We are a hardfacing and repair company. Our workshops rebuild crusher, mill and press parts, and we build our own robot cells. Welders now turn these parts by crane, which is slow, risky and leaves weld pools out of level. We need a floor-mounted, two-axis welding positioner: a round table that turns and tilts under the robot's command and holds its angle when the power fails.

It works two shifts a day indoors, among spatter, grinding dust and stray welding current. The cell's cabinet stands apart and contains the drive amplifiers and a two-channel stop circuit to IEC 60204-1. Its leads end in size 10B industrial connectors and in plugs for 95–120 mm² welding sockets. Anything that wears must be reachable without lifting off the work table.

Our works cut, form, weld, machine, print and paint. Nearby firms cast, forge, mould, extrude, cut gears and heat-treat.

| Need | Target or limit |
|---|---|
| Volume | 30 a year |
| Payload | 1,000 kg, its centre of mass up to 200 mm from either axis |
| Largest work | 1,300 mm across; 400 mm tall, clamps included |
| Tilt | at least 150° each way, at 15°/s |
| Turning | at least 400° without unwinding, at 20°/s |
| Repeatability | ±0.2 mm at 500 mm radius |
| Welding current | 700 A, continuous |
| Supply | 400 V three-phase; 3.5 kW of motors in all |
| Loading height, table level | 1,100 mm at most |
| Floor plot, table level | 3.3 × 1.8 m |
| Mass, for our cranes | 2,500 kg at most |
| Cost to build | €32,000 at most |

## Design

**What the load asks**

1. **Turning torque.** With the table upright, 1,000 kg at 200 mm asks 1,000 × 9.81 × 0.2 = 1,960 N m.

2. **Tilting torque.** The empty cradle hangs below its axis and asks about 1,300 N m at worst (an estimate). The worst load is a flat one at table height, 49 mm below the axis and 194 mm aside: √((1,300 + 481)² + 1,903²) ≈ 2,610 N m, rounded to 2,600 below.

**Getting the table low enough, yet clear of the floor**

3. **A cradle between two columns.** A single-arm positioner would hang payload and table, about 1,620 kg, at least 0.9 m from one bearing: 14 kN m of overturning moment. Two columns share the weight instead.

4. **The beam drops below the tilt axis.** With a straight beam on the axis, the table face would stand 181 mm above it. The rim would then need an axis at least 940 mm up to clear 120 mm rails, which puts the face at 1,121 mm, over the limit. Dropped, the face is 49 mm below an axis at 1,005, so loading height is 956 mm. The rim sweeps a radius of 805 mm and passes 80 mm above the rails.

5. **A table 1,600 across and 40 thick.** The outer M20 row, at radius 700, clears the largest work, and 100 mm remains outside it for a clamp's heel. The disc weighs about 620 kg. At 60 mm it would weigh about 310 kg more and use up the whole 2,500 kg allowance.

**Steel where the forces run**

6. **Welded boxes of S235.** Thirty a year doesn't repay large casting patterns. Columns and arms have 25 mm plate where a ring seats and 10 mm walls elsewhere. Seats are machined after welding and stress relief, because welding would pull them out of line.

7. **Beam of two 100 × 100 × 8 tubes.** With the payload 200 mm to one side, one tube takes up to 13 kN. As a plain beam over 1,780 mm, that gives 74 MPa. The drive holds the cradle at one end only, so twist comes on top, and a load test must confirm the total. Fatigue at welds and mid-span vent holes must be worked out before release.

8. **Bolted joints with 1 mm shims.** The tilt rings stand over 2 m apart and must be in line. Shims under columns and beam are changed until the cradle swings freely; then the joints are drilled and pinned.

**Two drives, one pinion design**

9. **Slewing rings with cut teeth.** A coaxial tilt reducer would have to give 2,600 N m and leave its centre open for cables. A ring of 93 teeth and a pinion of 23 multiply torque by 4.04, so a standard 1,078 N m reducer is enough. This serves the cost aim.

| | Tilt | Table |
|---|---|---|
| Needed | 2,600 N m | 1,960 N m |
| Reducer and ring, rated | 1,078 × 93/23 × 0.97 ≈ 4,200 | 700 × 99/23 × 0.98 ≈ 2,950 |
| Motor | 2 kW, 9.55 N m | 1.5 kW, 7.16 N m |
| Overall ratio | 651:1 | 517:1 |
| Motor speed | 1,850 rpm at 17°/s | 2,070 rpm at 24°/s |
| Force across the output shaft | 11.9 kN | 8.4 kN of 15 allowed |

   The tilt reducer should allow about 16.6 kN there, which limits steady tilting torque to 16.6 × cos 20° × 232.5 ≈ 3,600 N m. The supplier must confirm it, and the short peaks at a stop. At the amplifier's 5,900 N m limit, the table gearbox's shaft would take 25 kN: the limit must drop to 3,400, or the supplier must allow that peak.

10. **Backlash set by jack screws.** The tilt reducer slides in a slot, and the table's gearbox swings on a dowel. Each mesh is set to 0.08 mm at its ring's high tooth, so no tight tolerance on centre distance is needed.

11. **Brakes on the motors.** Each holds 13.7 N m. Through the gearing that is about 8,900 N m at the tilt and 7,100 at the table, against 2,600 and 1,960 needed: both hold without power. Absolute encoders keep position through a power cut.

**Keeping spatter and current out of the bearings**

12. **Closed gears.** A 4 mm band surrounds each toothed ring, and a U guard its pinion. The tilting arm uncovers the tilt guard, so that one has a lid. A 4 mm gap remains at each band, so wear by grinding dust must be tested.

13. **An insulated table.** Current through a slewing ring would pit its track. A 3 mm phenolic sheet, twelve cups and four dowels separate the table from its seat. How far heat and creep slacken the screws in those cups must be tested. Two 400 A brushes run on the table's underside, between the fixture rows at 500 and 600 mm, and come out from below.

14. **Cables through the tilt bores.** Tilt is limited to half a turn each way, so cables can hang in loops and no slip ring is needed. A 50 mm pipe at each end turns with the beam and passes the 262 mm bore with 19 mm to spare. Welding cables use the head end, motor cables the tail. A geared limit switch opens at ±184°.

**Making**

- Plates: laser-cut; on welded pieces, seats are milled and most holes tapped after welding.
- Tubes and flat bars: sawn square, or at 45° for the cut-off corners. Cable pipes: bent from tube.
- Table: plasma-cut from 45 mm plate and milled all over. It overhangs our gantry mill, so each face is cut in two halves.
- Guards and bands: laser-cut and rolled. Drive cover: 2 mm sheet, folded four times.
- Pinions: 16MnCr5, hobbed, case-hardened, bore ground last.
- Pinion shaft, in 42CrMo4, and motor adapters, in C45: turned.
- Insulation: routed from laminate sheet or turned from rod.
- Bought: slewing rings, reducers, servo motors, brushes, connectors, switches and fasteners.

**Assembly and service**

1. Weld, stress-relieve, machine and paint base, columns, arms and beam.
2. Stand the columns on shims; fit the rings and arms.
3. Lower in the beam, align, drill and pin.
4. Fit the tilt drive through the column's back and set its mesh.
5. Fit the table's ring and seat, then pipes, brush holder and cables.
6. Fit insulation and table, then brushes and table drive from below.
7. Grease, set both zeros, hang the covers and run under load.

The tilt drive is serviced behind a hinged cover, and the tail's wiring behind a screwed one.

**Check against the brief**

| Target | Verdict |
|---|---|
| Volume | not shown: it needs no casting or moulding tools, but the welding and milling hours for 30 must be worked out |
| Payload | to be tested; the drives have margin, at 2,600 of about 3,600 and 1,960 of 2,950 N m, but slewing rings and beam need a load test |
| Work 1,300 × 400 | met: its edge passes about 146 mm above the rails, and a 400 mm tall clamp at the table's rim 11 mm |
| Tilt | met: ±180°, 17°/s |
| Turning | met: 720° in all, 24°/s |
| Repeatability | to be tested; table estimate ±0.13 mm at the ring's high tooth, from 0.16 at the mesh and 0.10 in the gearbox, and more elsewhere; tilt: 0.17 at the mesh, its reducer's play still to be added |
| 700 A | to be tested; the brushes are rated for 800 A together, but equal sharing and the cables' heating in the pipe aren't proved |
| Supply | met: 400 V, 2 + 1.5 kW |
| Loading height | met: 956 mm |
| Floor plot | met: 2,970 × 1,600 mm |
| Mass | 2,200 kg by estimate; to be weighed |
| Cost | not costed; standard rings and reducers, one pinion design and plate weldments serve it; quotes and hours must be summed before release |
| Wear parts reachable with the table on | met for brushes and both drives; not shown for the flexing cables, clamped under the table, whose change must be tried; missed for the slewing rings. The table rests on its ring, so I see no cheap cure: before release, the buyer must accept rings that are changed with the table off, or the layout must change. |

Trade-offs I accept, and hazards still open:

- The screws of the rotating seat can be reached only with the table off, so they are set with thread locker.
- Pinion teeth aren't ground after hardening, which leaves noise and repeatability to prove.
- At 24°/s the table motor runs slightly above its rated 2,000 rpm, though below its 3,000 limit.
- Tilt has no hard stop and relies on the limit switch. This stays open: one must be added, or a risk assessment must clear the switch's single pinion.
- The gaps between cradle and columns are guarded only by the cell's fence. Opening its gate cuts torque and drops both brakes. With the gate open, the axes are to move only while a three-position enabling switch on the robot's pendant is held, and the stop circuit is to cut torque above 2°/s; setting up takes longer. The tip of a 400 mm clamp at the table's rim, 874 mm from the tilt axis, then moves at about 30 mm/s. The cabinet needs a speed monitor and the switch's two channels for this; neither is in the design yet, and the buyer must agree to them. A loaded cradle can also sink while its brake closes, so the stopping distance must be measured under full load and found safe before anyone moves the axes with the gate open.

The model doesn't have a cure for the missed need yet: its slewing rings still can't be changed with the table on.

design.py (build123d, millimetres) builds the pieces and their assembly, and ends with product, the parts list, where each made piece names the folder of its shop programs. Its other words: bodies: what moves as one, the first standing still; joins: how the copies of a body hold; joints: a tree, each at 0 in the pose drawn; after: joints that move first; holds_by: the pair that keeps a setting, or hand, or load; stops: copies that meet at the end of a range; couples: gears, screws, belts and cables; springs: their two ends; cables: drawn only; order: each copy with the way it comes from, and how far; show: about six seconds of the product at work; stands: false if it is held, hung or bolted down; mounted: what a wall, door or bench holds; carries: the load of its use; yearly: how many are made in a year; spec: the ratings, loads, sizes and flows of such a product; turn: leaves its place by turning; drives: what moves each axis; tools: tool points with their payload; unit: two parts of one bought reducer or screw. Part 1 of 4:

FILE: design.py
"""Two-axis U-type welding positioner, 1,000 kg: x across, y from headstock to tailstock, z up."""
import math

from build123d import *


# ---------------------------------------------------------------- axes
AXIS_Z = 1005  # tilt axis above the floor
TILT_RANGE, TABLE_RANGE = 180, 360  # each way

# ---------------------------------------------------------------- shop standards
PITCH = {3: 0.5, 4: 0.7, 5: 0.8, 6: 1, 8: 1.25, 10: 1.5, 12: 1.75, 16: 2, 20: 2.5}  # ISO coarse threads
CLEAR = {3: 3.4, 4: 4.5, 5: 5.5, 6: 6.6, 8: 9, 10: 11, 12: 13.5, 16: 17.5}  # ISO 273 medium holes
HEAD_D = {3: 5.5, 4: 7, 6: 10, 8: 13, 10: 16, 12: 18, 16: 24}  # ISO 4762 heads
HEX_KEY = {3: 2.5, 4: 3, 5: 4, 6: 5, 8: 6, 10: 8, 12: 10, 16: 14}
SINK = 2.24  # ISO 10642 head, in thread diameters
WASHERS = {6: (6.4, 11, 0.7), 8: (8.4, 16, 1.6), 10: (10.5, 23, 2.5), 12: (13, 24, 2.5), 16: (17, 30, 3)}  # ISO 7089; DIN 6798 (M6) and DIN 6796 (M10) pressed flat
THICK_WASHER, SPRING_WASHER = (13, 35, 5), (13, 29, 3)  # M12: DIN 6340, and DIN 6796 pressed flat
LEAD_IN = 1  # chamfer on bores and spigots
PILOT_PLAY = 0.06  # taken off every spigot
SEAT_DEPTH, RING_LEAD_IN, RING_PLAY = 4, 0.5, 0.12  # the H7 recess under each tilt ring, and the rings' f7 spigots
WRENCH_HOLE = 26  # one over each circle of hidden ring screws; the axis is indexed past it
TOOLING_D = 8.5  # clamps a plate on the gantry mill, then vents its box
VENT_D = 6  # in closed hollows
DOWEL_D, DOWEL_WALL, DOWEL_SLIT = 12, 2.5, 2  # ISO 8752 spring pin as fitted; it is 12.5 or more when free
SHIM_T = 1  # under the columns and the beam, changed with the screws slack until both tilt rings are in line
TUBE_WALL, TUBE_R = 8, 12
WALL = 10  # column and arm boxes
CORNER = 70  # cut off the tops of columns and arms
END_T = 6  # plates that close the tubes
GUSSET_LAND = 5

# ---------------------------------------------------------------- base
BASE_L, BASE_W = 2970, 600
RAIL_W, RAIL_H = 140, 120
RAIL_L = BASE_L - 2 * END_T
BASE_CROSS_L = BASE_W - 2 * RAIL_W
BASE_CROSS_Y = 450
DRAIN_W, DRAIN_H, DRAIN_PITCH = 50, 8, 110  # three notches under each end
PAD_L, PAD_T, PAD_PLATE = 470, 22, 25  # faced on the welded base
FOOT_L, FOOT_W, FOOT_T = 140, 80, 12
ANCHOR_D, ANCHOR_X = 22, 50  # for M20 anchors
FOOT_YS = (-(BASE_L - FOOT_L) / 2, -BASE_CROSS_Y, BASE_CROSS_Y, (BASE_L - FOOT_L) / 2)
FOOT_GUSSET = (74, 60, 8)  # along, up, thick
FOOT_GUSSET_Y = 60

# ---------------------------------------------------------------- columns
COLUMN_IN, COLUMN_W, COLUMN_D, COLUMN_TOP = 1150, 550, 185, 1245
COLUMN_OUT = COLUMN_IN + COLUMN_D
COLUMN_Y = COLUMN_IN + COLUMN_D / 2
SOLE_W, SOLE_L, SOLE_T, SOLE_PLATE = 590, 420, 18, 20  # faced on the welded column
SOLE_Z = RAIL_H + PAD_T + SHIM_T
COLUMN_Z = SOLE_Z + SOLE_T
SOLE_ROW = 175
SOLE_SCREWS = [(x, s * SOLE_ROW) for s in (-1, 1) for x in (-265, 0, 265)]  # M16
SOLE_DOWELS = [(x, -SOLE_ROW) for x in (-110, 110)]
FACE_T = 25
RIM_W = COLUMN_D - FACE_T - WALL
RIM_Y = COLUMN_IN + FACE_T + RIM_W / 2
SIDE_L = COLUMN_TOP - CORNER - COLUMN_Z
COLUMN_TOP_L = COLUMN_W - 2 * CORNER
COLUMN_GUSSET = (90, 90, 12)
COLUMN_GUSSET_X = 215
FACE_TOOLING = [(x, y) for y in (140, -340) for x in (-225, 225)]
FACE_WRENCH_ANGLE, ARM_WRENCH_ANGLE = 36, 225  # in the head face and the tail arm
HATCH_W, HATCH_H, HATCH_R, HATCH_Z = 400, 710, 20, 813  # service opening
DIAPHRAGM_ZS = (300, 450)
DIAPHRAGM_HOLE_D, DIAPHRAGM_HOLE_X = 60, -170
SHELF_Z = DIAPHRAGM_ZS[1] + WALL
TAIL_COVER_W, TAIL_COVER_H, TAIL_COVER_T = 460, 770, 3
TAIL_SCREW_X, TAIL_SCREW_Y = 216, 372  # M6
TAIL_COVER_SCREWS = [(s * TAIL_SCREW_X, k * TAIL_SCREW_Y / 3) for s in (-1, 1) for k in (-3, -1, 1, 3)] + [(0, s * TAIL_SCREW_Y) for s in (-1, 1)]

# ---------------------------------------------------------------- tilt slewing rings, type 355
RING_BORE, RING_OUT, RING_H, RING_STEP = 262, 448, 70, 10
RING_TRACK, RING_BALL, RING_BALLS = 355, 25, 36
RING_GAP = 1  # between the races
RING_INNER_OUT = RING_TRACK - RING_GAP
RING_BOLTS, RING_INNER_PCD, RING_OUTER_PCD = 20, 298, 412  # M16
RING_TAP_DEPTH, RING_CBORE_D, RING_CBORE_DEPTH = 32, 26, 15
RING_NIPPLES, NIPPLE_Z = (27, 207), 16
MODULE, PRESSURE_ANGLE, ROOT_R = 5, 20, 2.2
BACKLASH = 0.08  # set at each ring's high tooth by its jack screw
TILT_TEETH, TILT_FACE = 93, 50
LIP_SEAL = [(-2, -5), (2, -5), (7.5, 0.8), (5.5, 0.8), (1, -3), (-2, -3)]  # from the race it sits in and the face it presses on

# ---------------------------------------------------------------- arms
ARM_W, ARM_D, ARM_UP, ARM_DOWN = 500, 120, 310, 390
ARM_OUT = COLUMN_IN - (RING_H - 2 * SEAT_DEPTH)
ARM_IN = ARM_OUT - ARM_D
ARM_BACK_T = 25
ARM_RIM_W = ARM_D - ARM_BACK_T - WALL
ARM_RIM_Y = ARM_IN + WALL + ARM_RIM_W / 2
ARM_SIDE_L = ARM_UP + ARM_DOWN - CORNER
ARM_TOP_L = ARM_W - 2 * CORNER
ARM_BOTTOM_L = ARM_W - 2 * WALL
RECESS = 340  # square, round the bolts
ARM_TOOLING = [(x, y) for y in (222, -330) for x in (-110, 110)]
LEDGE_L, LEDGE_T, LEDGE_PLATE = 145, 18, 20  # seat for the beam, faced on the welded arm
LEDGE_LAND = 12  # left unfaced along the arm, for the weld and the cutter
LEDGE_GUSSET = (125, 68, 15)
LEDGE_GUSSET_X = 180

# ---------------------------------------------------------------- beam
BEAM_L, BEAM_W, BEAM_TUBE, BEAM_TOP = 1900, 550, 100, 825
BEAM_Z = BEAM_TOP - BEAM_TUBE / 2
BEAM_TUBE_L = BEAM_L - 2 * END_T
BEAM_CROSS_L = BEAM_W - 2 * BEAM_TUBE
SHOE_TUBE_Y, CROSS_TUBE_Y, CABLE_TUBE_Y = -425, -220, 535  # the second lies under the table's ring, the third behind its drive
BEAM_END_Y = (BEAM_TUBE_L - BEAM_TUBE) / 2
BEAM_PAD_L, BEAM_PAD_T, BEAM_PAD_PLATE = 120, 22, 25  # faced on the welded beam
BEAM_PAD_Y = (BEAM_L - BEAM_PAD_L) / 2
BEAM_PAD_Z = BEAM_TOP - BEAM_TUBE - BEAM_PAD_T
LEDGE_DROP = SHIM_T + LEDGE_T
LEDGE_Z = BEAM_PAD_Z - LEDGE_DROP
BEAM_ROW = 35
BEAM_SCREWS = [(x, s * BEAM_ROW) for s in (-1, 1) for x in (-220, 0, 220)]  # M16, from below
BEAM_DOWELS = [(x, 0) for x in (-110, 110)]
DECK_L, DECK_T = 750, 20
DECK_TOP = BEAM_TOP + DECK_T
DECK_BORE, DECK_SEAT, DECK_PINION_HOLE = 330, 3, 134
DECK_TONGUE_W, DECK_TONGUE_TO = 400, 510  # reaches over the table's drive to the cable tube
DECK_TOOLING = [(x, y) for y in (-300, 300) for x in (-225, 225)]
STITCH_GAP, STITCH_PITCH, STITCH_GAPS = (100, 10, 5), 170, 4
RELIEF_R = 6

# ---------------------------------------------------------------- table slewing ring, type 414
TURN_BORE, TURN_TRACK, TURN_H, TURN_RACE_H = 342, 414, 56, 44.5
TURN_BALL, TURN_BALLS, TURN_GAP = 20, 48, 2
TURN_INNER_OUT = TURN_TRACK - TURN_GAP
TURN_INNER_BOLTS, TURN_INNER_PCD = 24, 368  # M12
TURN_OUTER_BOLTS, TURN_OUTER_PCD, TURN_TAP_DEPTH = 20, 455, 24  # M12
TURN_COLLAR_D, TURN_COLLAR_H = 480, 6
TURN_NIPPLES = (7.5, 187.5)
TABLE_TEETH = 99
TURN_Z = DECK_TOP - DECK_SEAT

# ---------------------------------------------------------------- table
TABLE_POSE = 48
SEAT_D, SEAT_BORE, SEAT_T, SEAT_RECESS = 700, 400, 18, 3  # rotating seat
SEAT_Z = TURN_Z + TURN_H - SEAT_RECESS
SEAT_TOOLING_PCD = 660
ZERO_D, ZERO_R, ZERO_ANGLE = 10, 330, 255  # a gauge pin through deck and seat gives the table's zero
INSULATOR_T, INSULATOR_LIP = 3, 5  # it stands out beyond the seat
TABLE_D, TABLE_T, TABLE_PLATE, TABLE_CHAMFER = 1600, 40, 45, 1  # machined all over
TABLE_Z = SEAT_Z + SEAT_T + INSULATOR_T
GROOVES, GROOVE_PITCH, GROOVE_W, GROOVE_DEPTH = 3, 380, 14, 5  # for a fixture's tenons
TABLE_BORE, FIXTURE_PIN_D, FIXTURE_PIN_R = 100, 20, 450  # both H7: they centre and clock a fixture
FIXTURE_ROWS, FIXTURE_RADII = 8, (150, 500, 600, 700)  # M20; a bolt may stand 35 out below
TABLE_BOLTS, TABLE_PCD = 12, 600  # M12, tightened to 25 kN: 30 MPa on the collars
TABLE_DOWEL_D, TABLE_DOWEL_PLAY, TABLE_DOWEL_DOWN, TABLE_DOWEL_UP = 25, 0.04, 17, 28  # below and above the top of the seat
DOWEL_COLLAR_HOLE, DOWEL_NOSE = 28, 2
COLLAR_HOLE, COLLAR_CBORE, COLLAR_CBORE_DEPTH = 18, 44, 30
COLLAR_CUP_D, COLLAR_SUNK, COLLAR_BORE, COLLAR_PLAY = 36, 26, 12.5, 0.2  # the cup lines the whole pocket
COLLAR_Z = TABLE_Z + TABLE_T - COLLAR_SUNK
PLUG_H, PLUG_WALL, PLUG_TOP, PLUG_SUNK = 14, 6, 4, 0.5  # keeps spatter out of a pocket

# ---------------------------------------------------------------- pinion, the same on both axes
PINION_TEETH, PINION_W, TOOTH_CHAMFER = 23, 52, 2
PINION_D = MODULE * (PINION_TEETH + 2)
JOURNAL_D, JOURNAL_L, SHOULDER_D, JOURNAL_TAP = 55, 45, 68, 22
PINION_SHRINK = 0.05  # ground to suit its shaft and shrunk on at 200 C; friction holds the rated torque, and the keys share the peak
PINION_BORE = JOURNAL_D - PINION_SHRINK
KEY_W, KEY_H, KEY_L, KEY_SUNK, KEYWAY_RISE, KEYWAY_R = 16, 10, 40, 6, 4.3, 0.5  # DIN 6885 for a 55 shaft: two on the tilt shaft, one on the gearbox
CAP_D, CAP_T, CAP_RECESS_D, CAP_RECESS, CAP_RECESS_R = 70, 7, 72, 6.5, 0.8
TILT_PINION_Z = AXIS_Z - MODULE * (TILT_TEETH + PINION_TEETH) / 2
TABLE_PINION_R, TABLE_PINION_ANGLE, TABLE_PINION_Z = MODULE * (TABLE_TEETH + PINION_TEETH) / 2, 104, DECK_TOP - 5

# ---------------------------------------------------------------- gear guards and jack screws
GUARD_T, GUARD_GAP = 4, 1
TILT_BAND_R, TILT_BAND_W = 241, 58  # the band round the ring, which the arm covers
TILT_GUARD_HALF, TILT_GUARD_R, TILT_GUARD_W = 175, 120, 56  # the U round both pinions, outside the reducer's bolt circle
TILT_GUARD_OFF, TILT_GUARD_ANGLE = 287, -100.5  # where the U's bends begin, from the tilt axis
GUARD_LID_T, GUARD_LID_BEND_R, GUARD_LID_TOP = 1.5, 1.5, 59  # closes that U; its front from the column's face, between the pinion's cap and the arm
GUARD_TAB_W, GUARD_TAB_H, GUARD_SCREW_DROP, GUARD_SLOT = 40, 22, 13.5, 3  # one M5 in each of its three tabs
TABLE_BAND_R, TABLE_GUARD_HALF, TABLE_GUARD_R, TABLE_GUARD_W = 258, 70, 60, 46  # the band under the table
TABLE_GUARD_OFF = TABLE_PINION_R + TABLE_GUARD_HALF - TABLE_GUARD_R
JACK_BLOCK, JACK_Z, JACK_REACH = (40, 25, 30), 14, 20  # M12: the block, the screw's height in it, and how far its head stands out
JACK_HEAD, JACK_NUT = 7.5, 6  # ISO 4017, ISO 4035

# ---------------------------------------------------------------- tilt reducer, cycloidal, size 110
TILT_REDUCTION = 161
RV_FLANGE_D, RV_FLANGE_T, RV_PILOT_D = 244, 25, 200
RV_NOSE, RV_TAIL = 8, 50  # the spigots before and behind the flange
RV_BOLTS, RV_PCD = 8, 224  # M10
RV_SLIDE, RV_SEAT_D, RV_SEAT = 1, 246, 1  # its nose slides in a slot toward the ring: 0.7 of backlash from end to end
RV_OUT_D, RV_OUT_PROUD, RV_OUT_PILOT, RV_OUT_PILOT_H = 160, 9, 80, 4
RV_OUT_BOLTS, RV_OUT_PCD, RV_OUT_TAP = 8, 120, 24  # M12
INPUT_D, INPUT_L, INPUT_ROOM = 38, 83, 76
OIL_SEAL_D, OIL_SEAL_W = 180, 7
SHAFT_FLANGE_D, SHAFT_FLANGE_T, SHAFT_SHOULDER_H = 146, 17, 1
SHAFT_CBORE_D, SHAFT_CBORE_DEPTH = 20, 11.5
CUP_L, CUP_FLOOR = 66, 14  # carries the motor on sealed threads, and holds the grease
O_CORD, O_RECESS_W, O_RECESS_H = 3, 4, 2.4
CUP_NIPPLE_PCD = 176  # grease in and out

# ---------------------------------------------------------------- servo motors, 130 flange
MOTOR_SQUARE, MOTOR_FLANGE_T, MOTOR_BODY, MOTOR_CORNERS = 130, 12, 126, 124
MOTOR_PILOT_D, MOTOR_PILOT_H, MOTOR_PCD = 110, 6, 145  # M8
MOTOR_SHAFT_D, MOTOR_SHAFT_L, MOTOR_KEY = 22, 55, (8, 3, 40)  # key: wide, proud, long
ROTOR_D, BRAKE_L, ENCODER_D, ENCODER_L = 66, 28, 104, 26
TILT_STATOR_L, TABLE_STATOR_L = 123, 110
POWER_SOCKET = (28, 44)  # thread, square base
SIGNAL_SOCKET_D = 16
SOCKET_BASE, SOCKET_THREAD = 6, 10
POWER_PLUG, SIGNAL_PLUG = (38, 38, 46), (22, 24, 30)  # body, height of the elbow, reach of the elbow

# ---------------------------------------------------------------- table gearbox, right-angle planetary, size 180
TABLE_REDUCTION = 120
BOX_SQUARE, BOX_FLANGE_T, BOX_PILOT_D, BOX_PILOT_H, BOX_PCD = 180, 24, 160, 16, 215  # M12
BOX_NECK_D, BOX_DROP = 148, 130
DRUM_D, DRUM_BACK, DRUM_FRONT = 160, 80, 105
DRIVE_L, DRIVE_W, DRIVE_R, DRIVE_AT = 310, 290, 10, (-15, 275)  # the plate that carries it under the deck
DRIVE_PLATE, DRIVE_SKIM, DRIVE_SEAT, DRIVE_ROOM = 20, 0.25, 1, 3
DRIVE_T = DRIVE_PLATE - 2 * DRIVE_SKIM
DRIVE_Z = BEAM_TOP + DRIVE_SEAT - DRIVE_T
DRIVE_SCREWS, DRIVE_HOLE_D = [(-154, 150), (-154, 404), (122, 404), (122, 190)], 15  # M12, with room to swing the pinion 0.8 each way
PIVOT_D, PIVOT_L, PIVOT_ARM, DRIVE_JACK_X = 16, 35, 190, -90  # the plate swings on this dowel
DRIVE_TOOLING = [(-120, 150), (70, 170), (70, 390)]
BOX_SHOULDER_H, BOX_HUB_D = TABLE_PINION_Z - DRIVE_Z, 40
ADAPTER_D, ADAPTER_T, ADAPTER_BORE = 180, 28, 60
ADAPTER_PILOT_D, ADAPTER_PILOT_H, ADAPTER_PCD = 100, 4, 136  # M8
ADAPTER_RECESS, ADAPTER_CBORE_D, ADAPTER_CBORE_DEPTH = 7, 15, 10

# ---------------------------------------------------------------- welding return
HOLDER_X, HOLDER_L, HOLDER_W, HOLDER_T, HOLDER_R = 50, 180, 230, 20, 8  # a laminate shelf that stands out from its tube
HOLDER_Y = -495
HOLDER_SCREWS = [(x, SHOE_TUBE_Y - HOLDER_Y + y) for y in (-25, 25) for x in (-70, 70)]  # M8
BRUSHES = [(x, -50) for x in (-38, 38)]  # they run on the table's underside, between two rows of fixture holes
BRUSH_L, BRUSH_W, BRUSH_H, BRUSH_R, BRUSH_PLAY = 62, 52, 75, 6, 1  # the box; it goes in and out from below
BRUSH_FLANGE_W, BRUSH_FLANGE_T, BRUSH_SCREWS, BRUSH_TAP = 96, 12, [(20, -38), (-20, 38)], 21  # M8, and M10 for the lug
SHOE_L, SHOE_W, SHOE_H, SHOE_PLAY = 50, 40, 56, 0.2
SHOE_LIP, SHOE_LIP_H, SHOE_TRAVEL, SHOE_WEAR = 2, 6, 8, 12  # its lip keeps it in the box
SHOE_Z = TABLE_Z - SHOE_H
SPRING_D, SPRING_WIRE, SPRING_POCKET, SPRING_SEAT = 22, 2, 20, 12
SPRING_L = SHOE_Z + SPRING_POCKET - BEAM_TOP - SPRING_SEAT
RETURN_LUG, LUG_TURN = (10.5, 26, 4, 20, 54), 15  # hole, palm, thickness, barrel, reach
RETURN_SOCKET_D, RETURN_SOCKET_IN, RETURN_SOCKET_Y, RETURN_SOCKET_Z = 30, 50, 27, 505
SOCKET_EARS, SOCKET_EAR_T, SOCKET_PLAY = 56, 4, 0.6  # M4

# ---------------------------------------------------------------- wiring
POWER_D, SIGNAL_D, RETURN_D, SWITCH_LEAD_D, WIRE_D = 13, 8, 20, 5, 4  # cables
HAN_L, HAN_W, HAN_H, HAN_FLANGE_T, HAN_CUT, HAN_HOLES = 93, 43, 29, 4, (66, 35), (83, 32)  # size 10B housing, M4
HAN_Y, HEAD_HAN_Z, TAIL_HAN_Z, HAN_INSERT = 30, 620, 530, 14
HAN_BACK, HAN_GLAND_D, HAN_GLAND_H, HAN_GLAND_PITCH = 32, 19, 10, 21  # the closed back and its three glands
GROMMET_HOLE, GROMMET_BORE, GROMMET_D, GROMMET_LIP, GROMMET_X = 36, 28, 42, 3, 55
CLAMP_L, CLAMP_W, CLAMP_H, CLAMP_WAYS = 66, 30, 32, (-18, 18, 27)  # one M8, and where the cables lie beside it
PIPE_D, PIPE_WALL, PIPE_R, PIPE_BEND, PIPE_STRAIGHTS = 50, 2, 100, 25, (100, 100, 130)  # leads the cables from under the table through a tilt bore
PIPE_FOOT_W, PIPE_FOOT_T, PIPE_FOOT_FROM, PIPE_FOOT_TO, PIPE_CLAMP_Y = 110, 8, -95, 115, -75  # along the pipe from its mouth
PIPE_Y, PIPE_Z, PIPE_SCREW_X = TABLE_D / 2, BEAM_TOP + PIPE_FOOT_T + PIPE_D / 2, 42  # M8
BUSH_BORE, BUSH_LIP, BUSH_L = 42, 4, 12
BATTERY, BATTERY_EARS, BATTERY_AT = (56, 24, 22), 70, (120, 55)  # M4
EARTH_AT, BOND_AT, BEAM_BOND_AT, EARTH_LUG = (130, -52), (75, 27), (-60, 10), (6.4, 12, 1.5, 6, 22)  # M6
SWITCH_D, SWITCH_L, SWITCH_PROUD, SWITCH_GAP = 18, 65, 16, 3  # M18 x 1
SWITCH_R, HOME_ANGLE = 255, -55
LIMIT_TEETH, LIMIT_THINNING, LIMIT_FACE, LIMIT_FROM = 14, 0.8, 20, 40  # the limit switch's pinion, from its flange
LIMIT_R, LIMIT_ANGLE = MODULE * (TILT_TEETH + LIMIT_TEETH) / 2, -90 - 9 * 360 / TILT_TEETH  # nine teeth from the drive's pinion
LIMIT_HOLE, LIMIT_FLANGE_D, LIMIT_FLANGE_T, LIMIT_EARS = 82, 88, 6, 104  # M6
LIMIT_D, LIMIT_L, LIMIT_SHAFT_D = 76, 100, 12
CAM_D, CAM_CBORE_D, CAM_CBORE_DEPTH = 30, 18, 11
CAM_L = COLUMN_IN - ARM_OUT - SWITCH_PROUD - SWITCH_GAP

# ---------------------------------------------------------------- drive cover
COVER_H, COVER_D, COVER_CORNER, COVER_T, COVER_BEND_R = 755, 118, 35, 2, 2
COVER_Z = COLUMN_TOP - CORNER - COVER_H / 2
LID_PLAY = 0.2
LOUVRE_L, LOUVRE_W, LOUVRE_PITCH, LOUVRES, LOUVRE_X, LOUVRE_Z = 168, 8, 19, 10, 120, 545
NAMEPLATE_W, NAMEPLATE_H, NAMEPLATE_T, NAMEPLATE_Z = 96, 36, 1, 895
NAMEPLATE_RIVETS, RIVET_D, RIVET_HOLE = [(x, y) for y in (-13, 13) for x in (-43, 43)], 2, 2.2
LATCH_W, LATCH_H, LATCH_T, LATCH_Y = 18, 72, 5, 27
LATCH_CUT, LATCH_SCREWS, LATCH_DEPTH = (12, 50), 62, 14  # M3
TONGUE_W, TONGUE_L, TONGUE_T, TONGUE_IN, SPINDLE_D, SPINDLE_SQUARE = 10, 22, 3, 20, 8, 5.5
HOOK_IN, HOOK_OUT, HOOK_HUB, HOOK_SWEEP = 15.6, 22, 6, 105  # a finger concentric with the spindle, so that no pull turns it
KEEPER_T, KEEPER_BAR, KEEPER_REACH, KEEPER_WINDOW = 6, 6, 15, 13  # a staple; its bar's inner face from the spindle
COVER_SWING = 90  # it stops short of the plugs
HINGE_ZS, HINGE_H, HINGE_LEAF, HINGE_T, HINGE_KNUCKLE, HINGE_PIN = (-250, 250), 60, 30, 3, 11, 5
HINGE_OFF, HINGE_SCREW_Y, HINGE_SCREW_ZS = 6, 20, (-18, 18)  # M5
CLINCH_HOLE, CLINCH_D, CLINCH_H = 6.4, 8.7, 2

ON_FLOOR = (Align.CENTER, Align.CENTER, Align.MIN)
HANGING = (Align.CENTER, Align.CENTER, Align.MAX)


def polar(radius, angle):
    return radius * math.cos(math.radians(angle)), radius * math.sin(math.radians(angle))


def bolt_circle(pcd, count, start=0):
    return [polar(pcd / 2, start + 360 * k / count) for k in range(count)]


def at_height(points, z):
    return [(x, y, z) for x, y in points]


RING_INNER_HOLES = bolt_circle(RING_INNER_PCD, RING_BOLTS)
RING_OUTER_HOLES = bolt_circle(RING_OUTER_PCD, RING_BOLTS)
RV_HOLES = bolt_circle(RV_PCD, RV_BOLTS, 180 / RV_BOLTS)
RV_OUT_HOLES = bolt_circle(RV_OUT_PCD, RV_OUT_BOLTS, 180 / RV_OUT_BOLTS)
RV_CENTRE = (0, TILT_PINION_Z - AXIS_Z)
RV_FACE_HOLES = [(x, y + RV_CENTRE[1]) for x, y in RV_HOLES]
MOTOR_HOLES = bolt_circle(MOTOR_PCD, 4, 45)
CUP_NIPPLE_HOLES = bolt_circle(CUP_NIPPLE_PCD, 2, 90)
ADAPTER_HOLES = bolt_circle(ADAPTER_PCD, 4)
BOX_CENTRE = polar(TABLE_PINION_R, TABLE_PINION_ANGLE)
BOX_HOLES = bolt_circle(BOX_PCD, 4, 45)
DRIVE_BOX_HOLES = [(x + BOX_CENTRE[0], y + BOX_CENTRE[1]) for x, y in BOX_HOLES]
PIVOT = tuple(a + b for a, b in zip(BOX_CENTRE, polar(PIVOT_ARM, TABLE_PINION_ANGLE - 90)))
LIMIT_CENTRE = polar(LIMIT_R, LIMIT_ANGLE)
LIMIT_HOLES = [polar(LIMIT_R + s * LIMIT_EARS / 2, LIMIT_ANGLE) for s in (-1, 1)]
FACE_WRENCH_HOLE, ARM_WRENCH_HOLE = (polar(RING_OUTER_PCD / 2, a) for a in (FACE_WRENCH_ANGLE, ARM_WRENCH_ANGLE))
STITCH_YS = [(k - (STITCH_GAPS - 1) / 2) * STITCH_PITCH for k in range(STITCH_GAPS)]
TURN_INNER_HOLES = bolt_circle(TURN_INNER_PCD, TURN_INNER_BOLTS)
TURN_OUTER_HOLES = bolt_circle(TURN_OUTER_PCD, TURN_OUTER_BOLTS)
TABLE_HOLES = bolt_circle(TABLE_PCD, TABLE_BOLTS, 180 / TABLE_BOLTS)
TABLE_DOWELS = bolt_circle(TABLE_PCD, 4, 360 / TABLE_BOLTS)
TABLE_WRENCH_HOLE = (0, TURN_INNER_PCD / 2)
SEAT_TOOLING = bolt_circle(SEAT_TOOLING_PCD, 4, 45)
DECK_ZERO, SEAT_ZERO = polar(ZERO_R, ZERO_ANGLE), polar(ZERO_R, ZERO_ANGLE - TABLE_POSE)
GROOVE_YS = [(k - (GROOVES - 1) / 2) * GROOVE_PITCH for k in range(GROOVES)]
FIXTURE_HOLES = [p for r in FIXTURE_RADII for p in bolt_circle(2 * r, FIXTURE_ROWS, 180 / FIXTURE_ROWS)]
FIXTURE_PIN = (0, -FIXTURE_PIN_R)
SHOE_TUBE_HOLES = [(x + HOLDER_X, y + HOLDER_Y - SHOE_TUBE_Y) for x, y in HOLDER_SCREWS]
BRUSH_HOLES = [(x + u, y + v) for x, y in BRUSHES for u, v in BRUSH_SCREWS]
END_TUBE_HOLES = [(s * PIPE_SCREW_X, 0) for s in (-1, 1)]
PIPE_SCREWS = [(x, BEAM_END_Y - PIPE_Y) for x, _ in END_TUBE_HOLES]
SWITCH_HOLE = polar(SWITCH_R, HOME_ANGLE)
CAM_HOLE = polar(SWITCH_R, 180 - HOME_ANGLE)
LEDGE_OFFSET = BEAM_PAD_Y - (ARM_IN - LEDGE_L / 2)
LEDGE_SCREWS = [(x, y + LEDGE_OFFSET) for x, y in BEAM_SCREWS]
LEDGE_DOWELS = [(x, y + LEDGE_OFFSET) for x, y in BEAM_DOWELS]
HATCH_SCREWS = [(x, y + HATCH_Z - AXIS_Z) for x, y in TAIL_COVER_SCREWS]
HAN_SCREWS = [(x * HAN_HOLES[0] / 2, y * HAN_HOLES[1] / 2) for x in (-1, 1) for y in (-1, 1)]
BATTERY_HOLES = [(BATTERY_AT[0] + s * BATTERY_EARS / 2, BATTERY_AT[1]) for s in (-1, 1)]
HINGE_HOLE_ZS = [a + b for a in HINGE_ZS for b in HINGE_SCREW_ZS]
SIDE_HINGE_HOLES = [(COVER_Z + z - COLUMN_Z, COLUMN_OUT - HINGE_SCREW_Y - RIM_Y) for z in HINGE_HOLE_ZS]
RETURN_SOCKETS = [(RETURN_SOCKET_Z - COLUMN_Z, s * RETURN_SOCKET_Y) for s in (-1, 1)]
SOCKET_HOLES = [(x + s * SOCKET_EARS / 2, y) for x, y in RETURN_SOCKETS for s in (-1, 1)]


def han_centres(z):
    """The two connectors in a column side, from its lower end."""
    return [(z - COLUMN_Z, s * HAN_Y) for s in (-1, 1)]


def han_holes(z):
    return [(x + u, y + v) for x, y in han_centres(z) for u, v in HAN_SCREWS]


# ================================================================ features and sections that repeat
def drill(points, z, d, depth=None):
    with Locations(*at_height(points, z)):
        Hole(d / 2, depth)


def countersink(points, z, thread):
    with Locations(*at_height(points, z)):
        CounterSinkHole(CLEAR[thread] / 2, SINK * thread / 2, counter_sink_angle=90)


def blind_tap(places, thread, depth):
    """A tapped hole down from each place, with its tap drill three pitches deeper."""
    with Locations(*places):
        Cylinder(thread / 2, depth, align=HANGING, mode=Mode.SUBTRACT)
        Cylinder((thread - PITCH[thread]) / 2, depth + 3 * PITCH[thread], align=HANGING, mode=Mode.SUBTRACT)


def pilot_bore(place, d, depth, lead=LEAD_IN):
    """A bore or recess down from the place, with its lead-in."""
    with Locations(place):
        Cylinder(d / 2, depth, align=HANGING, mode=Mode.SUBTRACT)
        Cone(d / 2 - lead, d / 2 + lead, 2 * lead, align=HANGING, mode=Mode.SUBTRACT)


def ring_recess(place, d, depth=SEAT_DEPTH):
    pilot_bore(place, d, depth, RING_LEAD_IN)


def underside(x, y):
    return Pos(x, y, 0) * Rot(180, 0, 0)


def shouldered(width, top, bottom):
    """Outline of a column or an arm about the tilt axis, with both top corners cut off."""
    with BuildSketch() as outline:
        with Locations((0, (top + bottom) / 2)):
            Rectangle(width, top - bottom)
        chamfer(outline.vertices().group_by(Axis.Y)[-1], CORNER)
    return outline.sketch


def column_outline():
    return shouldered(COLUMN_W, COLUMN_TOP - AXIS_Z, COLUMN_Z - AXIS_Z)


def arm_outline():
    return shouldered(ARM_W, ARM_UP, -ARM_DOWN)


def half_section(points):
    """(radius, z) corners, ready to revolve about Z."""
    with BuildSketch(Plane.XZ) as section:
        Polygon(*points, align=None)
    return section.sketch


def gear_outline(teeth, thinning=0, turned=0):
    """Involute spur gear with a tooth at the angle 'turned'."""
    pitch = MODULE * teeth / 2
    base, root, tip = pitch * math.cos(math.radians(PRESSURE_ANGLE)), pitch - 1.25 * MODULE, pitch + MODULE
    involute = lambda r: math.tan(a := math.acos(min(base / r, 1))) - a
    half = lambda r: math.degrees((math.pi * MODULE / 2 - thinning) / (2 * pitch) + involute(pitch) - involute(r))
    start = max(base, root)
    blend = math.degrees(ROOT_R / root) if base > root else 0
    foot = half(root) + blend
    radii = [start + (tip - start) * (k / 4) ** 1.5 for k in range(5)]
    with BuildSketch() as outline:
        with BuildLine():
            for k in range(teeth):
                mid = turned + 360 * k / teeth
                for side in (-1, 1):
                    flank = [polar(r, mid + side * half(r)) for r in radii]
                    if base > root:
                        ThreePointArc(polar(root, mid + side * foot), polar(root + 0.3 * ROOT_R, mid + side * (foot - 0.65 * blend)), flank[0])
                        Spline(*flank)
                    else:
                        ThreePointArc(flank[::2])
                ThreePointArc(polar(tip, mid - half(tip)), polar(tip, mid), polar(tip, mid + half(tip)))
                ThreePointArc(polar(root, mid + foot), polar(root, mid + 180 / teeth), polar(root, mid + 360 / teeth - foot))
        make_face()
    return outline.sketch


def tube(width, height, length):
    """Rectangular hollow section along X, centred."""
    with BuildPart() as part:
        with BuildSketch(Plane.YZ):
            RectangleRounded(width, height, TUBE_R)
            RectangleRounded(width - 2 * TUBE_WALL, height - 2 * TUBE_WALL, TUBE_R - TUBE_WALL, mode=Mode.SUBTRACT)
        extrude(amount=length / 2, both=True)
    return part.part


def flat_bar(length, width):
    with BuildPart() as part:
        Box(length, width, WALL, align=ON_FLOOR)
    return part.part


def corner_bar(width):
    """Closes a cut-off corner; both ends are sawn at 45 degrees."""
    half = CORNER / math.sqrt(2)
    with BuildPart() as part:
        with BuildSketch(Plane.XZ):
            Polygon((-half, 0), (half, 0), (half - WALL, WALL), (WALL - half, WALL), align=None)
        extrude(amount=width / 2, both=True)
    return part.part


def gusset(along, up, thick):
    with BuildPart() as part:
        with BuildSketch():
            Polygon((0, 0), (along, 0), (along, GUSSET_LAND), (GUSSET_LAND, up), (0, up), align=None)
        extrude(amount=thick)
    return part.part


def shim(length, width, holes):
    """A strip for one row of screws, slotted so that it slides in from outside."""
    with BuildPart() as part:
        with BuildSketch():
            Rectangle(length, width)
            with Locations(*[(x, -width / 2) for x in sorted({x for x, _ in holes})]):
                SlotCenterToCenter(width, CLEAR[16], rotation=90, mode=Mode.SUBTRACT)
        extrude(amount=SHIM_T)
    return part.part


# ================================================================ base
def make_base_rail():
    with BuildPart() as part:
        add(tube(RAIL_W, RAIL_H, RAIL_L))
        drill([(0, 0)], -RAIL_H / 2, VENT_D, 2 * TUBE_WALL)
    return part.part


def make_base_cross_tube():
    with BuildPart() as part:
        add(tube(RAIL_W, RAIL_H, BASE_CROSS_L))
        drill([(0, 0)], -RAIL_H / 2, VENT_D, 2 * TUBE_WALL)
    return part.part


def make_base_end():
    with BuildPart() as part:
        with BuildSketch():
            Rectangle(BASE_W, RAIL_H, align=(Align.CENTER, Align.MIN))
            with GridLocations(DRAIN_PITCH, 0, 3, 1):
                Rectangle(DRAIN_W, 2 * DRAIN_H, mode=Mode.SUBTRACT)
        extrude(amount=END_T)
    return part.part


def make_column_pad():
    with BuildPart() as part:
        with Locations((0, (BASE_L - PAD_L) / 2 - COLUMN_Y)):
            Box(BASE_W, PAD_L, PAD_T, align=ON_FLOOR)
        drill(SOLE_SCREWS, PAD_T, 16)
        drill(SOLE_DOWELS, PAD_T, DOWEL_D)
    return part.part


def make_foot():
    with BuildPart() as part:
        Box(FOOT_W, FOOT_L, FOOT_T, align=(Align.MIN, Align.CENTER, Align.MIN))
        drill([(ANCHOR_X, 0)], FOOT_T, ANCHOR_D)
    return part.part


def make_foot_gusset():
    return gusset(*FOOT_GUSSET)


# ================================================================ columns
def make_column_sole():
    with BuildPart() as part:
        Box(SOLE_W, SOLE_L, SOLE_T, align=ON_FLOOR)
        drill(SOLE_SCREWS, SOLE_T, CLEAR[16])
        drill(SOLE_DOWELS, SOLE_T, DOWEL_D)
    return part.part


def make_column_shim():
    return shim(SOLE_W, SOLE_L - 2 * SOLE_ROW, SOLE_SCREWS + SOLE_DOWELS)


def make_head_face():
    """Carries the ring's inner race on its front, and the reducer and the limit switch on its back."""
    with BuildPart() as part:
        extrude(column_outline(), FACE_T)
        drill([(0, 0)], FACE_T, RING_BORE)
        ring_recess((0, 0, FACE_T), RING_INNER_OUT)
        for d, depth in ((RV_SEAT_D, RV_SEAT), (RV_PILOT_D, FACE_T)):
            with BuildSketch():
                with Locations(RV_CENTRE):
                    SlotCenterToCenter(RV_SLIDE, d, rotation=90)
            extrude(amount=depth, mode=Mode.SUBTRACT)
        chamfer(part.faces().filter_by(Plane.XY).group_by(Axis.Z)[1][0].inner_wires()[0].edges(), LEAD_IN)  # the nose's lead-in
        drill(RING_INNER_HOLES, FACE_T, CLEAR[16])
        drill(RV_FACE_HOLES, FACE_T, 10)
        drill([LIMIT_CENTRE], FACE_T, LIMIT_HOLE)
        drill(LIMIT_HOLES, FACE_T, 6)
        drill([FACE_WRENCH_HOLE], FACE_T, WRENCH_HOLE)
        drill(FACE_TOOLING, FACE_T, TOOLING_D)
    return part.part


def make_tail_face():
    """Carries the ring's outer race and the home switch."""
    with BuildPart() as part:
        extrude(column_outline(), FACE_T)
        drill([(0, 0)], FACE_T, RING_TRACK)
        ring_recess((0, 0, FACE_T), RING_OUT)
        drill(RING_OUTER_HOLES, FACE_T, 16)
        drill([SWITCH_HOLE], FACE_T, SWITCH_D)
        drill(FACE_TOOLING, FACE_T, TOOLING_D)
    return part.part


def make_head_back():
    with BuildPart() as part:
        extrude(column_outline(), WALL)
        with BuildSketch():
            with Locations((0, HATCH_Z - AXIS_Z)):
                RectangleRounded(HATCH_W, HATCH_H, HATCH_R)
        extrude(amount=WALL, mode=Mode.SUBTRACT)
    return part.part


def make_tail_back():
    with BuildPart() as part:
        add(make_head_back())
        drill(HATCH_SCREWS, WALL, 6)
    return part.part


def make_column_side():
    return flat_bar(SIDE_L, RIM_W)


def make_tail_socket_side(z=TAIL_HAN_Z):
    """The column side with the power and the signal connector; X runs up from the sole."""
    with BuildPart() as part:
        with BuildSketch():
            Rectangle(SIDE_L, RIM_W, align=(Align.MIN, Align.CENTER))
            with Locations(*han_centres(z)):
                RectangleRounded(*HAN_CUT, 3, mode=Mode.SUBTRACT)
        extrude(amount=WALL)
        drill(han_holes(z), WALL, 4)
    return part.part


def make_head_socket_side():
    """It also has the welding sockets and the cover's hinges."""
    with BuildPart() as part:
        add(make_tail_socket_side(HEAD_HAN_Z))
        drill(RETURN_SOCKETS, WALL, RETURN_SOCKET_D + SOCKET_PLAY)
        drill(SOCKET_HOLES, WALL, 4)
        drill(SIDE_HINGE_HOLES, WALL, 5)
    return part.part


def make_column_corner():
    return corner_bar(RIM_W)


def make_column_top():
    return flat_bar(COLUMN_TOP_L, RIM_W)


def make_diaphragm():
    """Stiffens the box; the upper one is the shelf for cable clamp, battery and earth screws."""
    with BuildPart() as part:
        Box(COLUMN_W - 2 * WALL, RIM_W, WALL, align=ON_FLOOR)
        drill([(DIAPHRAGM_HOLE_X, 0)], WALL, DIAPHRAGM_HOLE_D)
        drill([(0, 0)], WALL, 8)
        drill([EARTH_AT, BOND_AT], WALL, 6)
        drill(BATTERY_HOLES, WALL, 4)
    return part.part


def make_column_gusset():
    return gusset(*COLUMN_GUSSET)


def guard_leg(half, off, band_r):
    """From the bends of a U, which begin 'off' from the ring's axis, back to the ring's band."""
    return round(off - math.sqrt((band_r + GUARD_T) ** 2 - half ** 2) - GUARD_GAP)


def band_angle(band_r, half):
    """A band ends where the legs of its U begin."""
    return round(360 - 2 * math.degrees(math.asin(half / band_r)))


TILT_GUARD = TILT_GUARD_HALF, TILT_GUARD_R, guard_leg(TILT_GUARD_HALF, TILT_GUARD_OFF, TILT_BAND_R), TILT_GUARD_W
TABLE_GUARD = TABLE_GUARD_HALF, TABLE_GUARD_R, guard_leg(TABLE_GUARD_HALF, TABLE_GUARD_OFF, TABLE_BAND_R), TABLE_GUARD_W
TILT_BAND = TILT_BAND_R, band_angle(TILT_BAND_R, TILT_GUARD_HALF), TILT_BAND_W
TABLE_BAND = TABLE_BAND_R, band_angle(TABLE_BAND_R, TABLE_GUARD_HALF), TABLE_GUARD_W
GUARD_LID_EDGE = GUARD_T - GUARD_LID_BEND_R  # from the inside of the U to where the tabs' bends begin
GUARD_TABS = [Pos(TILT_GUARD_R + GUARD_T, 0), *[Pos(-TILT_GUARD[2] / 2, s * (TILT_GUARD_HALF + GUARD_T)) * Rot(0, 0, 90 * s) for s in (-1, 1)]]  # on the U's three flats, X outward
GUARD_SCREWS = [tab * Pos(0, 0, GUARD_SCREW_DROP) * Rot(0, 90, 0) for tab in GUARD_TABS]
LID_ON_GUARD = Pos(0, GUARD_LID_TOP - TILT_GUARD_W / 2) * Rot(90, 0, 0)
GUARD_HOLES = [LID_ON_GUARD * screw for screw in GUARD_SCREWS]


def guard_outline(half, r, leg):
    with BuildSketch() as outline:
        with Locations((-leg, 0)):
            Rectangle(leg + r, 2 * half, align=(Align.MIN, Align.CENTER))
        fillet(outline.vertices().group_by(Axis.X)[-1], r)
    return outline.sketch


def pinion_guard(half, r, leg, width):
    """A U about Y, open toward -X, that closes a ring's band round its pinion."""
    with BuildPart() as part:
        extrude(Plane.XZ * (guard_outline(half + GUARD_T, r + GUARD_T, leg) - guard_outline(half, r, leg)), width / 2, both=True)
    return part.part


def band_nipple(r):
    return Pos(0, 0, r + GUARD_T)


def ring_band(r, angle, width):
    """A hoop about Y, open toward +X, that keeps spatter off a ring's teeth; they are greased through it."""
    with BuildPart() as part:
        with BuildSketch(Plane.XZ):
            with BuildLine():
                inside, outside = CenterArc((0, 0), r, 180 - angle / 2, angle), CenterArc((0, 0), r + GUARD_T, 180 - angle / 2, angle)
                for end in (0, 1):
                    Line(inside @ end, outside @ end)
            make_face()
        extrude(amount=width / 2, both=True)
        with Locations(band_nipple(r)):
            Hole(4, 2 * GUARD_T)
    return part.part


def make_tilt_band():
    return ring_band(*TILT_BAND)


def make_table_band():
    return ring_band(*TABLE_BAND)


def make_jack_block():
    """Its screw pushes a drive into mesh along +Y."""
    with BuildPart() as part:
        Box(*JACK_BLOCK, align=ON_FLOOR)
        with Locations(Plane.XZ * Pos(0, JACK_Z)):
            Hole(6)
    return part.part


def make_tilt_guard():
    with BuildPart() as part:
        add(pinion_guard(*TILT_GUARD))
        with Locations(*GUARD_HOLES):
            Hole(2.5, 2 * GUARD_T)
    return part.part


def guard_lid_outline():
    half, r, leg, _ = TILT_GUARD
    with BuildSketch() as outline:
        add(guard_outline(half + GUARD_LID_EDGE, r + GUARD_LID_EDGE, leg))
        with Locations((-TILT_GUARD_OFF, 0)):
            Circle(TILT_BAND_R, mode=Mode.SUBTRACT)
    return outline.sketch


def guard_tab():
    """Folded up along Z; it bears on the guard at x = 0."""
    t, r = GUARD_LID_T, GUARD_LID_BEND_R
    with BuildPart() as part:
        with BuildSketch(Plane.XZ):
            with BuildLine():
                for radius in (r, r + t):
                    CenterArc((-r, r + t), radius, -90, 90)
                Line((-r, 0), (-r, t))
                Polyline((0, r + t), (0, GUARD_TAB_H), (t, GUARD_TAB_H), (t, r + t))
            make_face()
        extrude(amount=GUARD_TAB_W / 2, both=True)
        with BuildSketch(Plane.YZ):
            with Locations((0, GUARD_SCREW_DROP)):
                SlotCenterToCenter(GUARD_SLOT, CLEAR[5])
        extrude(amount=t, mode=Mode.SUBTRACT)
    return part.part


def make_guard_lid():
    """Closes the tilt guard, which the arm uncovers as it tilts. Its front is z = 0; it slides on from below, behind the arm."""
    with BuildPart() as part:
        extrude(guard_lid_outline(), GUARD_LID_T)
        with Locations(*GUARD_TABS):
            add(guard_tab())
    return part.part


def make_table_guard():
    return pinion_guard(*TABLE_GUARD)


def make_tail_cover():
    with BuildPart() as part:
        with BuildSketch():
            RectangleRounded(TAIL_COVER_W, TAIL_COVER_H, WALL)
        extrude(amount=TAIL_COVER_T)
        drill(TAIL_COVER_SCREWS, TAIL_COVER_T, CLEAR[6])
    return part.part

# ================================================================ arms
def make_head_arm_back():
    with BuildPart() as part:
        extrude(arm_outline(), ARM_BACK_T)
        drill([(0, 0)], ARM_BACK_T, RING_BORE)
        ring_recess((0, 0, ARM_BACK_T), RING_OUT)
        drill(RING_OUTER_HOLES, ARM_BACK_T, 16)
        drill(ARM_TOOLING, ARM_BACK_T, TOOLING_D)
    return part.part


def make_tail_arm_back():
    with BuildPart() as part:
        extrude(arm_outline(), ARM_BACK_T)
        drill([(0, 0)], ARM_BACK_T, RING_BORE)
        ring_recess((0, 0, ARM_BACK_T), RING_INNER_OUT)
        drill([ARM_WRENCH_HOLE], ARM_BACK_T, WRENCH_HOLE)
        drill(RING_INNER_HOLES, ARM_BACK_T, CLEAR[16])
        drill([CAM_HOLE], ARM_BACK_T, 10)
        drill(ARM_TOOLING, ARM_BACK_T, TOOLING_D)
    return part.part


def make_arm_front():
    with BuildPart() as part:
        extrude(arm_outline(), WALL)
        Box(RECESS, RECESS, WALL, align=ON_FLOOR, mode=Mode.SUBTRACT)
    return part.part


def make_arm_side():
    return flat_bar(ARM_SIDE_L, ARM_RIM_W)


def make_arm_corner():
    return corner_bar(ARM_RIM_W)


def make_arm_rail():
    """Top of the arm, and top and bottom of its recess."""
    return flat_bar(ARM_TOP_L, ARM_RIM_W)


def make_arm_bottom():
    return flat_bar(ARM_BOTTOM_L, ARM_RIM_W)


def make_recess_side():
    return flat_bar(RECESS, ARM_RIM_W)


def make_beam_seat():
    with BuildPart() as part:
        Box(ARM_W, LEDGE_L, LEDGE_T, align=ON_FLOOR)
        with Locations((0, (LEDGE_L - LEDGE_LAND) / 2)):
            Box(ARM_W, LEDGE_LAND, LEDGE_PLATE, align=ON_FLOOR)
        drill(LEDGE_SCREWS, LEDGE_T, CLEAR[16])
        drill(LEDGE_DOWELS, LEDGE_T, DOWEL_D)
    return part.part


def make_seat_gusset():
    return gusset(*LEDGE_GUSSET)


def make_switch_cam():
    with BuildPart() as part:
        Cylinder(CAM_D / 2, CAM_L, align=ON_FLOOR)
        chamfer(part.edges().filter_by(GeomType.CIRCLE), LEAD_IN)
        with Locations((0, 0, CAM_L)):
            CounterBoreHole(CLEAR[10] / 2, CAM_CBORE_D / 2, CAM_CBORE_DEPTH)
    return part.part


# ================================================================ beam
def make_beam_tube():
    with BuildPart() as part:
        add(tube(BEAM_TUBE, BEAM_TUBE, BEAM_TUBE_L))
        drill([(0, 0)], -BEAM_TUBE / 2, VENT_D, 2 * TUBE_WALL)
    return part.part


def make_beam_cross_tube():
    with BuildPart() as part:
        add(tube(BEAM_TUBE, BEAM_TUBE, BEAM_CROSS_L))
        drill([(0, 0)], -BEAM_TUBE / 2, VENT_D, 2 * TUBE_WALL)
    return part.part


def make_beam_end_tube():
    """Carries the foot of a cable pipe."""
    with BuildPart() as part:
        add(tube(BEAM_TUBE, BEAM_TUBE, BEAM_CROSS_L))
        drill(END_TUBE_HOLES, BEAM_TUBE / 2, 8, 2 * TUBE_WALL)
    return part.part


def make_beam_shoe_tube():
    """Carries the holder of the welding brushes."""
    with BuildPart() as part:
        add(tube(BEAM_TUBE, BEAM_TUBE, BEAM_CROSS_L))
        drill(SHOE_TUBE_HOLES, BEAM_TUBE / 2, 8, 2 * TUBE_WALL)
    return part.part


def make_beam_cable_tube():
    """The table motor's cables cross it, and it has the cradle's earth screw."""
    with BuildPart() as part:
        add(tube(BEAM_TUBE, BEAM_TUBE, BEAM_CROSS_L))
        with Locations(Plane.XZ * Pos(GROMMET_X, 0)):
            Hole(GROMMET_HOLE / 2)
        drill([BEAM_BOND_AT], BEAM_TUBE / 2, 6, 2 * TUBE_WALL)
    return part.part


def make_beam_end():
    with BuildPart() as part:
        Box(BEAM_W, BEAM_TUBE, END_T, align=ON_FLOOR)
    return part.part


def make_beam_pad():
    with BuildPart() as part:
        Box(BEAM_W, BEAM_PAD_L, BEAM_PAD_T, align=ON_FLOOR)
        drill(BEAM_SCREWS, BEAM_PAD_T, 16)
        drill(BEAM_DOWELS, BEAM_PAD_T, DOWEL_D)
    return part.part


def make_beam_shim():
    return shim(ARM_W, BEAM_PAD_L - 2 * BEAM_ROW, BEAM_SCREWS)


def drive_outline(room=0):
    with BuildSketch() as outline:
        with Locations(DRIVE_AT):
            RectangleRounded(DRIVE_L + 2 * room, DRIVE_W + 2 * room, DRIVE_R + room)
    return outline.sketch


def make_deck():
    """Carries the table's ring on top and its drive below."""
    long, deep, high = STITCH_GAP
    with BuildPart() as part:
        with BuildSketch():
            Rectangle(BEAM_W, DECK_L)
            Rectangle(DECK_TONGUE_W, DECK_TONGUE_TO, align=(Align.CENTER, Align.MIN))
        extrude(amount=DECK_T)
        drill([(0, 0)], DECK_T, DECK_BORE)
        drill([BOX_CENTRE], DECK_T, DECK_PINION_HOLE)
        ring_recess((0, 0, DECK_T), TURN_INNER_OUT, DECK_SEAT)
        extrude(drive_outline(DRIVE_ROOM), DRIVE_SEAT, mode=Mode.SUBTRACT)
        drill(TURN_INNER_HOLES + DRIVE_SCREWS, DECK_T, 12)
        drill([PIVOT], DECK_T, PIVOT_D)
        drill([DECK_ZERO], DECK_T, ZERO_D)
        drill(DECK_TOOLING, DECK_T, TOOLING_D)
        with BuildSketch():
            with Locations(*[(side * BEAM_W / 2, y) for side in (-1, 1) for y in STITCH_YS]):
                RectangleRounded(2 * deep, long, RELIEF_R)
        extrude(amount=high, mode=Mode.SUBTRACT)
    return part.part


def make_drive_plate():
    """The gearbox is screwed to it on the bench; it swings about its dowel to set the mesh."""
    with BuildPart() as part:
        extrude(drive_outline(), DRIVE_T)
        pilot_bore(underside(*BOX_CENTRE), BOX_PILOT_D, DRIVE_T)
        countersink(DRIVE_BOX_HOLES, DRIVE_T, 12)
        drill(DRIVE_SCREWS, DRIVE_T, DRIVE_HOLE_D)
        drill([PIVOT], DRIVE_T, PIVOT_D)
        drill(DRIVE_TOOLING, DRIVE_T, TOOLING_D)
    return part.part


def pipe_path():
    """(y, z, slope) at the mouth, at both ends of each bend, and at the far end."""
    (first, rise, last), (along, up) = PIPE_STRAIGHTS, polar(PIPE_R, PIPE_BEND - 90)
    bend = (along, PIPE_R + up)
    path = [(0, 0, 0)]
    for (dy, dz), slope in (((first, 0), 0), (bend, PIPE_BEND), (polar(rise, PIPE_BEND), PIPE_BEND), (bend, 0), ((last, 0), 0)):
        path.append((path[-1][0] + dy, path[-1][1] + dz, slope))
    return path


def make_cable_pipe():
    corners = [(y, z) for y, z, _ in pipe_path()]
    with BuildPart() as part:
        with BuildLine(Plane.YZ) as path:
            Line(*corners[0:2])
            RadiusArc(*corners[1:3], -PIPE_R)
            Line(*corners[2:4])
            RadiusArc(*corners[3:5], PIPE_R)
            Line(*corners[4:6])
        with BuildSketch(Plane.XZ):
            Circle(PIPE_D / 2)
            Circle(PIPE_D / 2 - PIPE_WALL, mode=Mode.SUBTRACT)
        sweep(path=path.line)
    return part.part


def make_pipe_foot():
    """Carries the pipe, and the clamp in front of its mouth."""
    with BuildPart() as part:
        with BuildSketch():
            with Locations((0, (PIPE_FOOT_FROM + PIPE_FOOT_TO) / 2)):
                RectangleRounded(PIPE_FOOT_W, PIPE_FOOT_TO - PIPE_FOOT_FROM, WALL)
        extrude(amount=PIPE_FOOT_T)
        drill(PIPE_SCREWS, PIPE_FOOT_T, CLEAR[8])
        drill([(0, PIPE_CLAMP_Y)], PIPE_FOOT_T, 8)
    return part.part


# ================================================================ table
def make_rotating_seat():
    with BuildPart() as part:
        Cylinder(SEAT_D / 2, SEAT_T, align=ON_FLOOR)
        drill([(0, 0)], SEAT_T, SEAT_BORE)
        ring_recess(underside(0, 0), TURN_COLLAR_D, SEAT_RECESS)
        countersink(TURN_OUTER_HOLES, SEAT_T, 12)
        drill(TABLE_HOLES, SEAT_T, 12)
        drill(TABLE_DOWELS, SEAT_T, TABLE_DOWEL_D)
        drill([SEAT_ZERO], SEAT_T, ZERO_D)
        drill(SEAT_TOOLING, SEAT_T, TOOLING_D)
    return part.part


def make_table_insulator():
    with BuildPart() as part:
        Cylinder(SEAT_D / 2 + INSULATOR_LIP, INSULATOR_T, align=ON_FLOOR)
        drill([(0, 0)], INSULATOR_T, SEAT_BORE - 2 * INSULATOR_LIP)
        drill(TABLE_HOLES, INSULATOR_T, COLLAR_HOLE)
        drill(TABLE_DOWELS, INSULATOR_T, DOWEL_COLLAR_HOLE)
    return part.part


def make_table():
    with BuildPart() as part:
        Cylinder(TABLE_D / 2, TABLE_T, align=ON_FLOOR)
        chamfer(part.edges().filter_by(GeomType.CIRCLE), TABLE_CHAMFER)
        pilot_bore((0, 0, TABLE_T), TABLE_BORE, TABLE_T)
        drill(FIXTURE_HOLES, TABLE_T, 20)
        drill([FIXTURE_PIN], TABLE_T, FIXTURE_PIN_D)
        drill([TABLE_WRENCH_HOLE], TABLE_T, COLLAR_CUP_D)
        drill(TABLE_DOWELS, TABLE_T, TABLE_DOWEL_D)
        drill(TABLE_HOLES, TABLE_T, COLLAR_HOLE)
        for place in at_height(TABLE_HOLES, TABLE_T):
            pilot_bore(place, COLLAR_CBORE, COLLAR_CBORE_DEPTH, LEAD_IN / 2)
        with Locations(*[(0, y, TABLE_T) for y in GROOVE_YS]):
            Box(TABLE_D, GROOVE_W, GROOVE_DEPTH, align=HANGING, mode=Mode.SUBTRACT)
    return part.part


COLLAR_L, COLLAR_H, COLLAR_FLOOR = TABLE_T - COLLAR_SUNK + INSULATOR_T - 1, COLLAR_SUNK - PLUG_SUNK, COLLAR_CBORE_DEPTH - COLLAR_SUNK
COLLAR_HEAD_D, COLLAR_SHANK_D = COLLAR_CBORE - COLLAR_PLAY, COLLAR_HOLE - COLLAR_PLAY
COLLAR_PROFILE = [
    (COLLAR_HEAD_D / 2, COLLAR_H),
    (COLLAR_HEAD_D / 2, LEAD_IN / 2 - COLLAR_FLOOR),
    (COLLAR_HEAD_D / 2 - LEAD_IN / 2, -COLLAR_FLOOR),
    (COLLAR_SHANK_D / 2, -COLLAR_FLOOR),
    (COLLAR_SHANK_D / 2, LEAD_IN / 2 - COLLAR_L),
    (COLLAR_SHANK_D / 2 - LEAD_IN / 2, -COLLAR_L),
]
COLLAR_CUP = [(COLLAR_CUP_D / 2 + LEAD_IN, COLLAR_H), (COLLAR_CUP_D / 2, COLLAR_H - LEAD_IN), (COLLAR_CUP_D / 2, 0), (COLLAR_BORE / 2, 0)]


def make_table_collar():
    """A cup that insulates a table screw up to the work face; the washer bears on z = 0."""
    with BuildPart() as part:
        revolve(half_section([*COLLAR_CUP[::-1], *COLLAR_PROFILE, (COLLAR_BORE / 2, -COLLAR_L)]), Axis.Z)
    return part.part
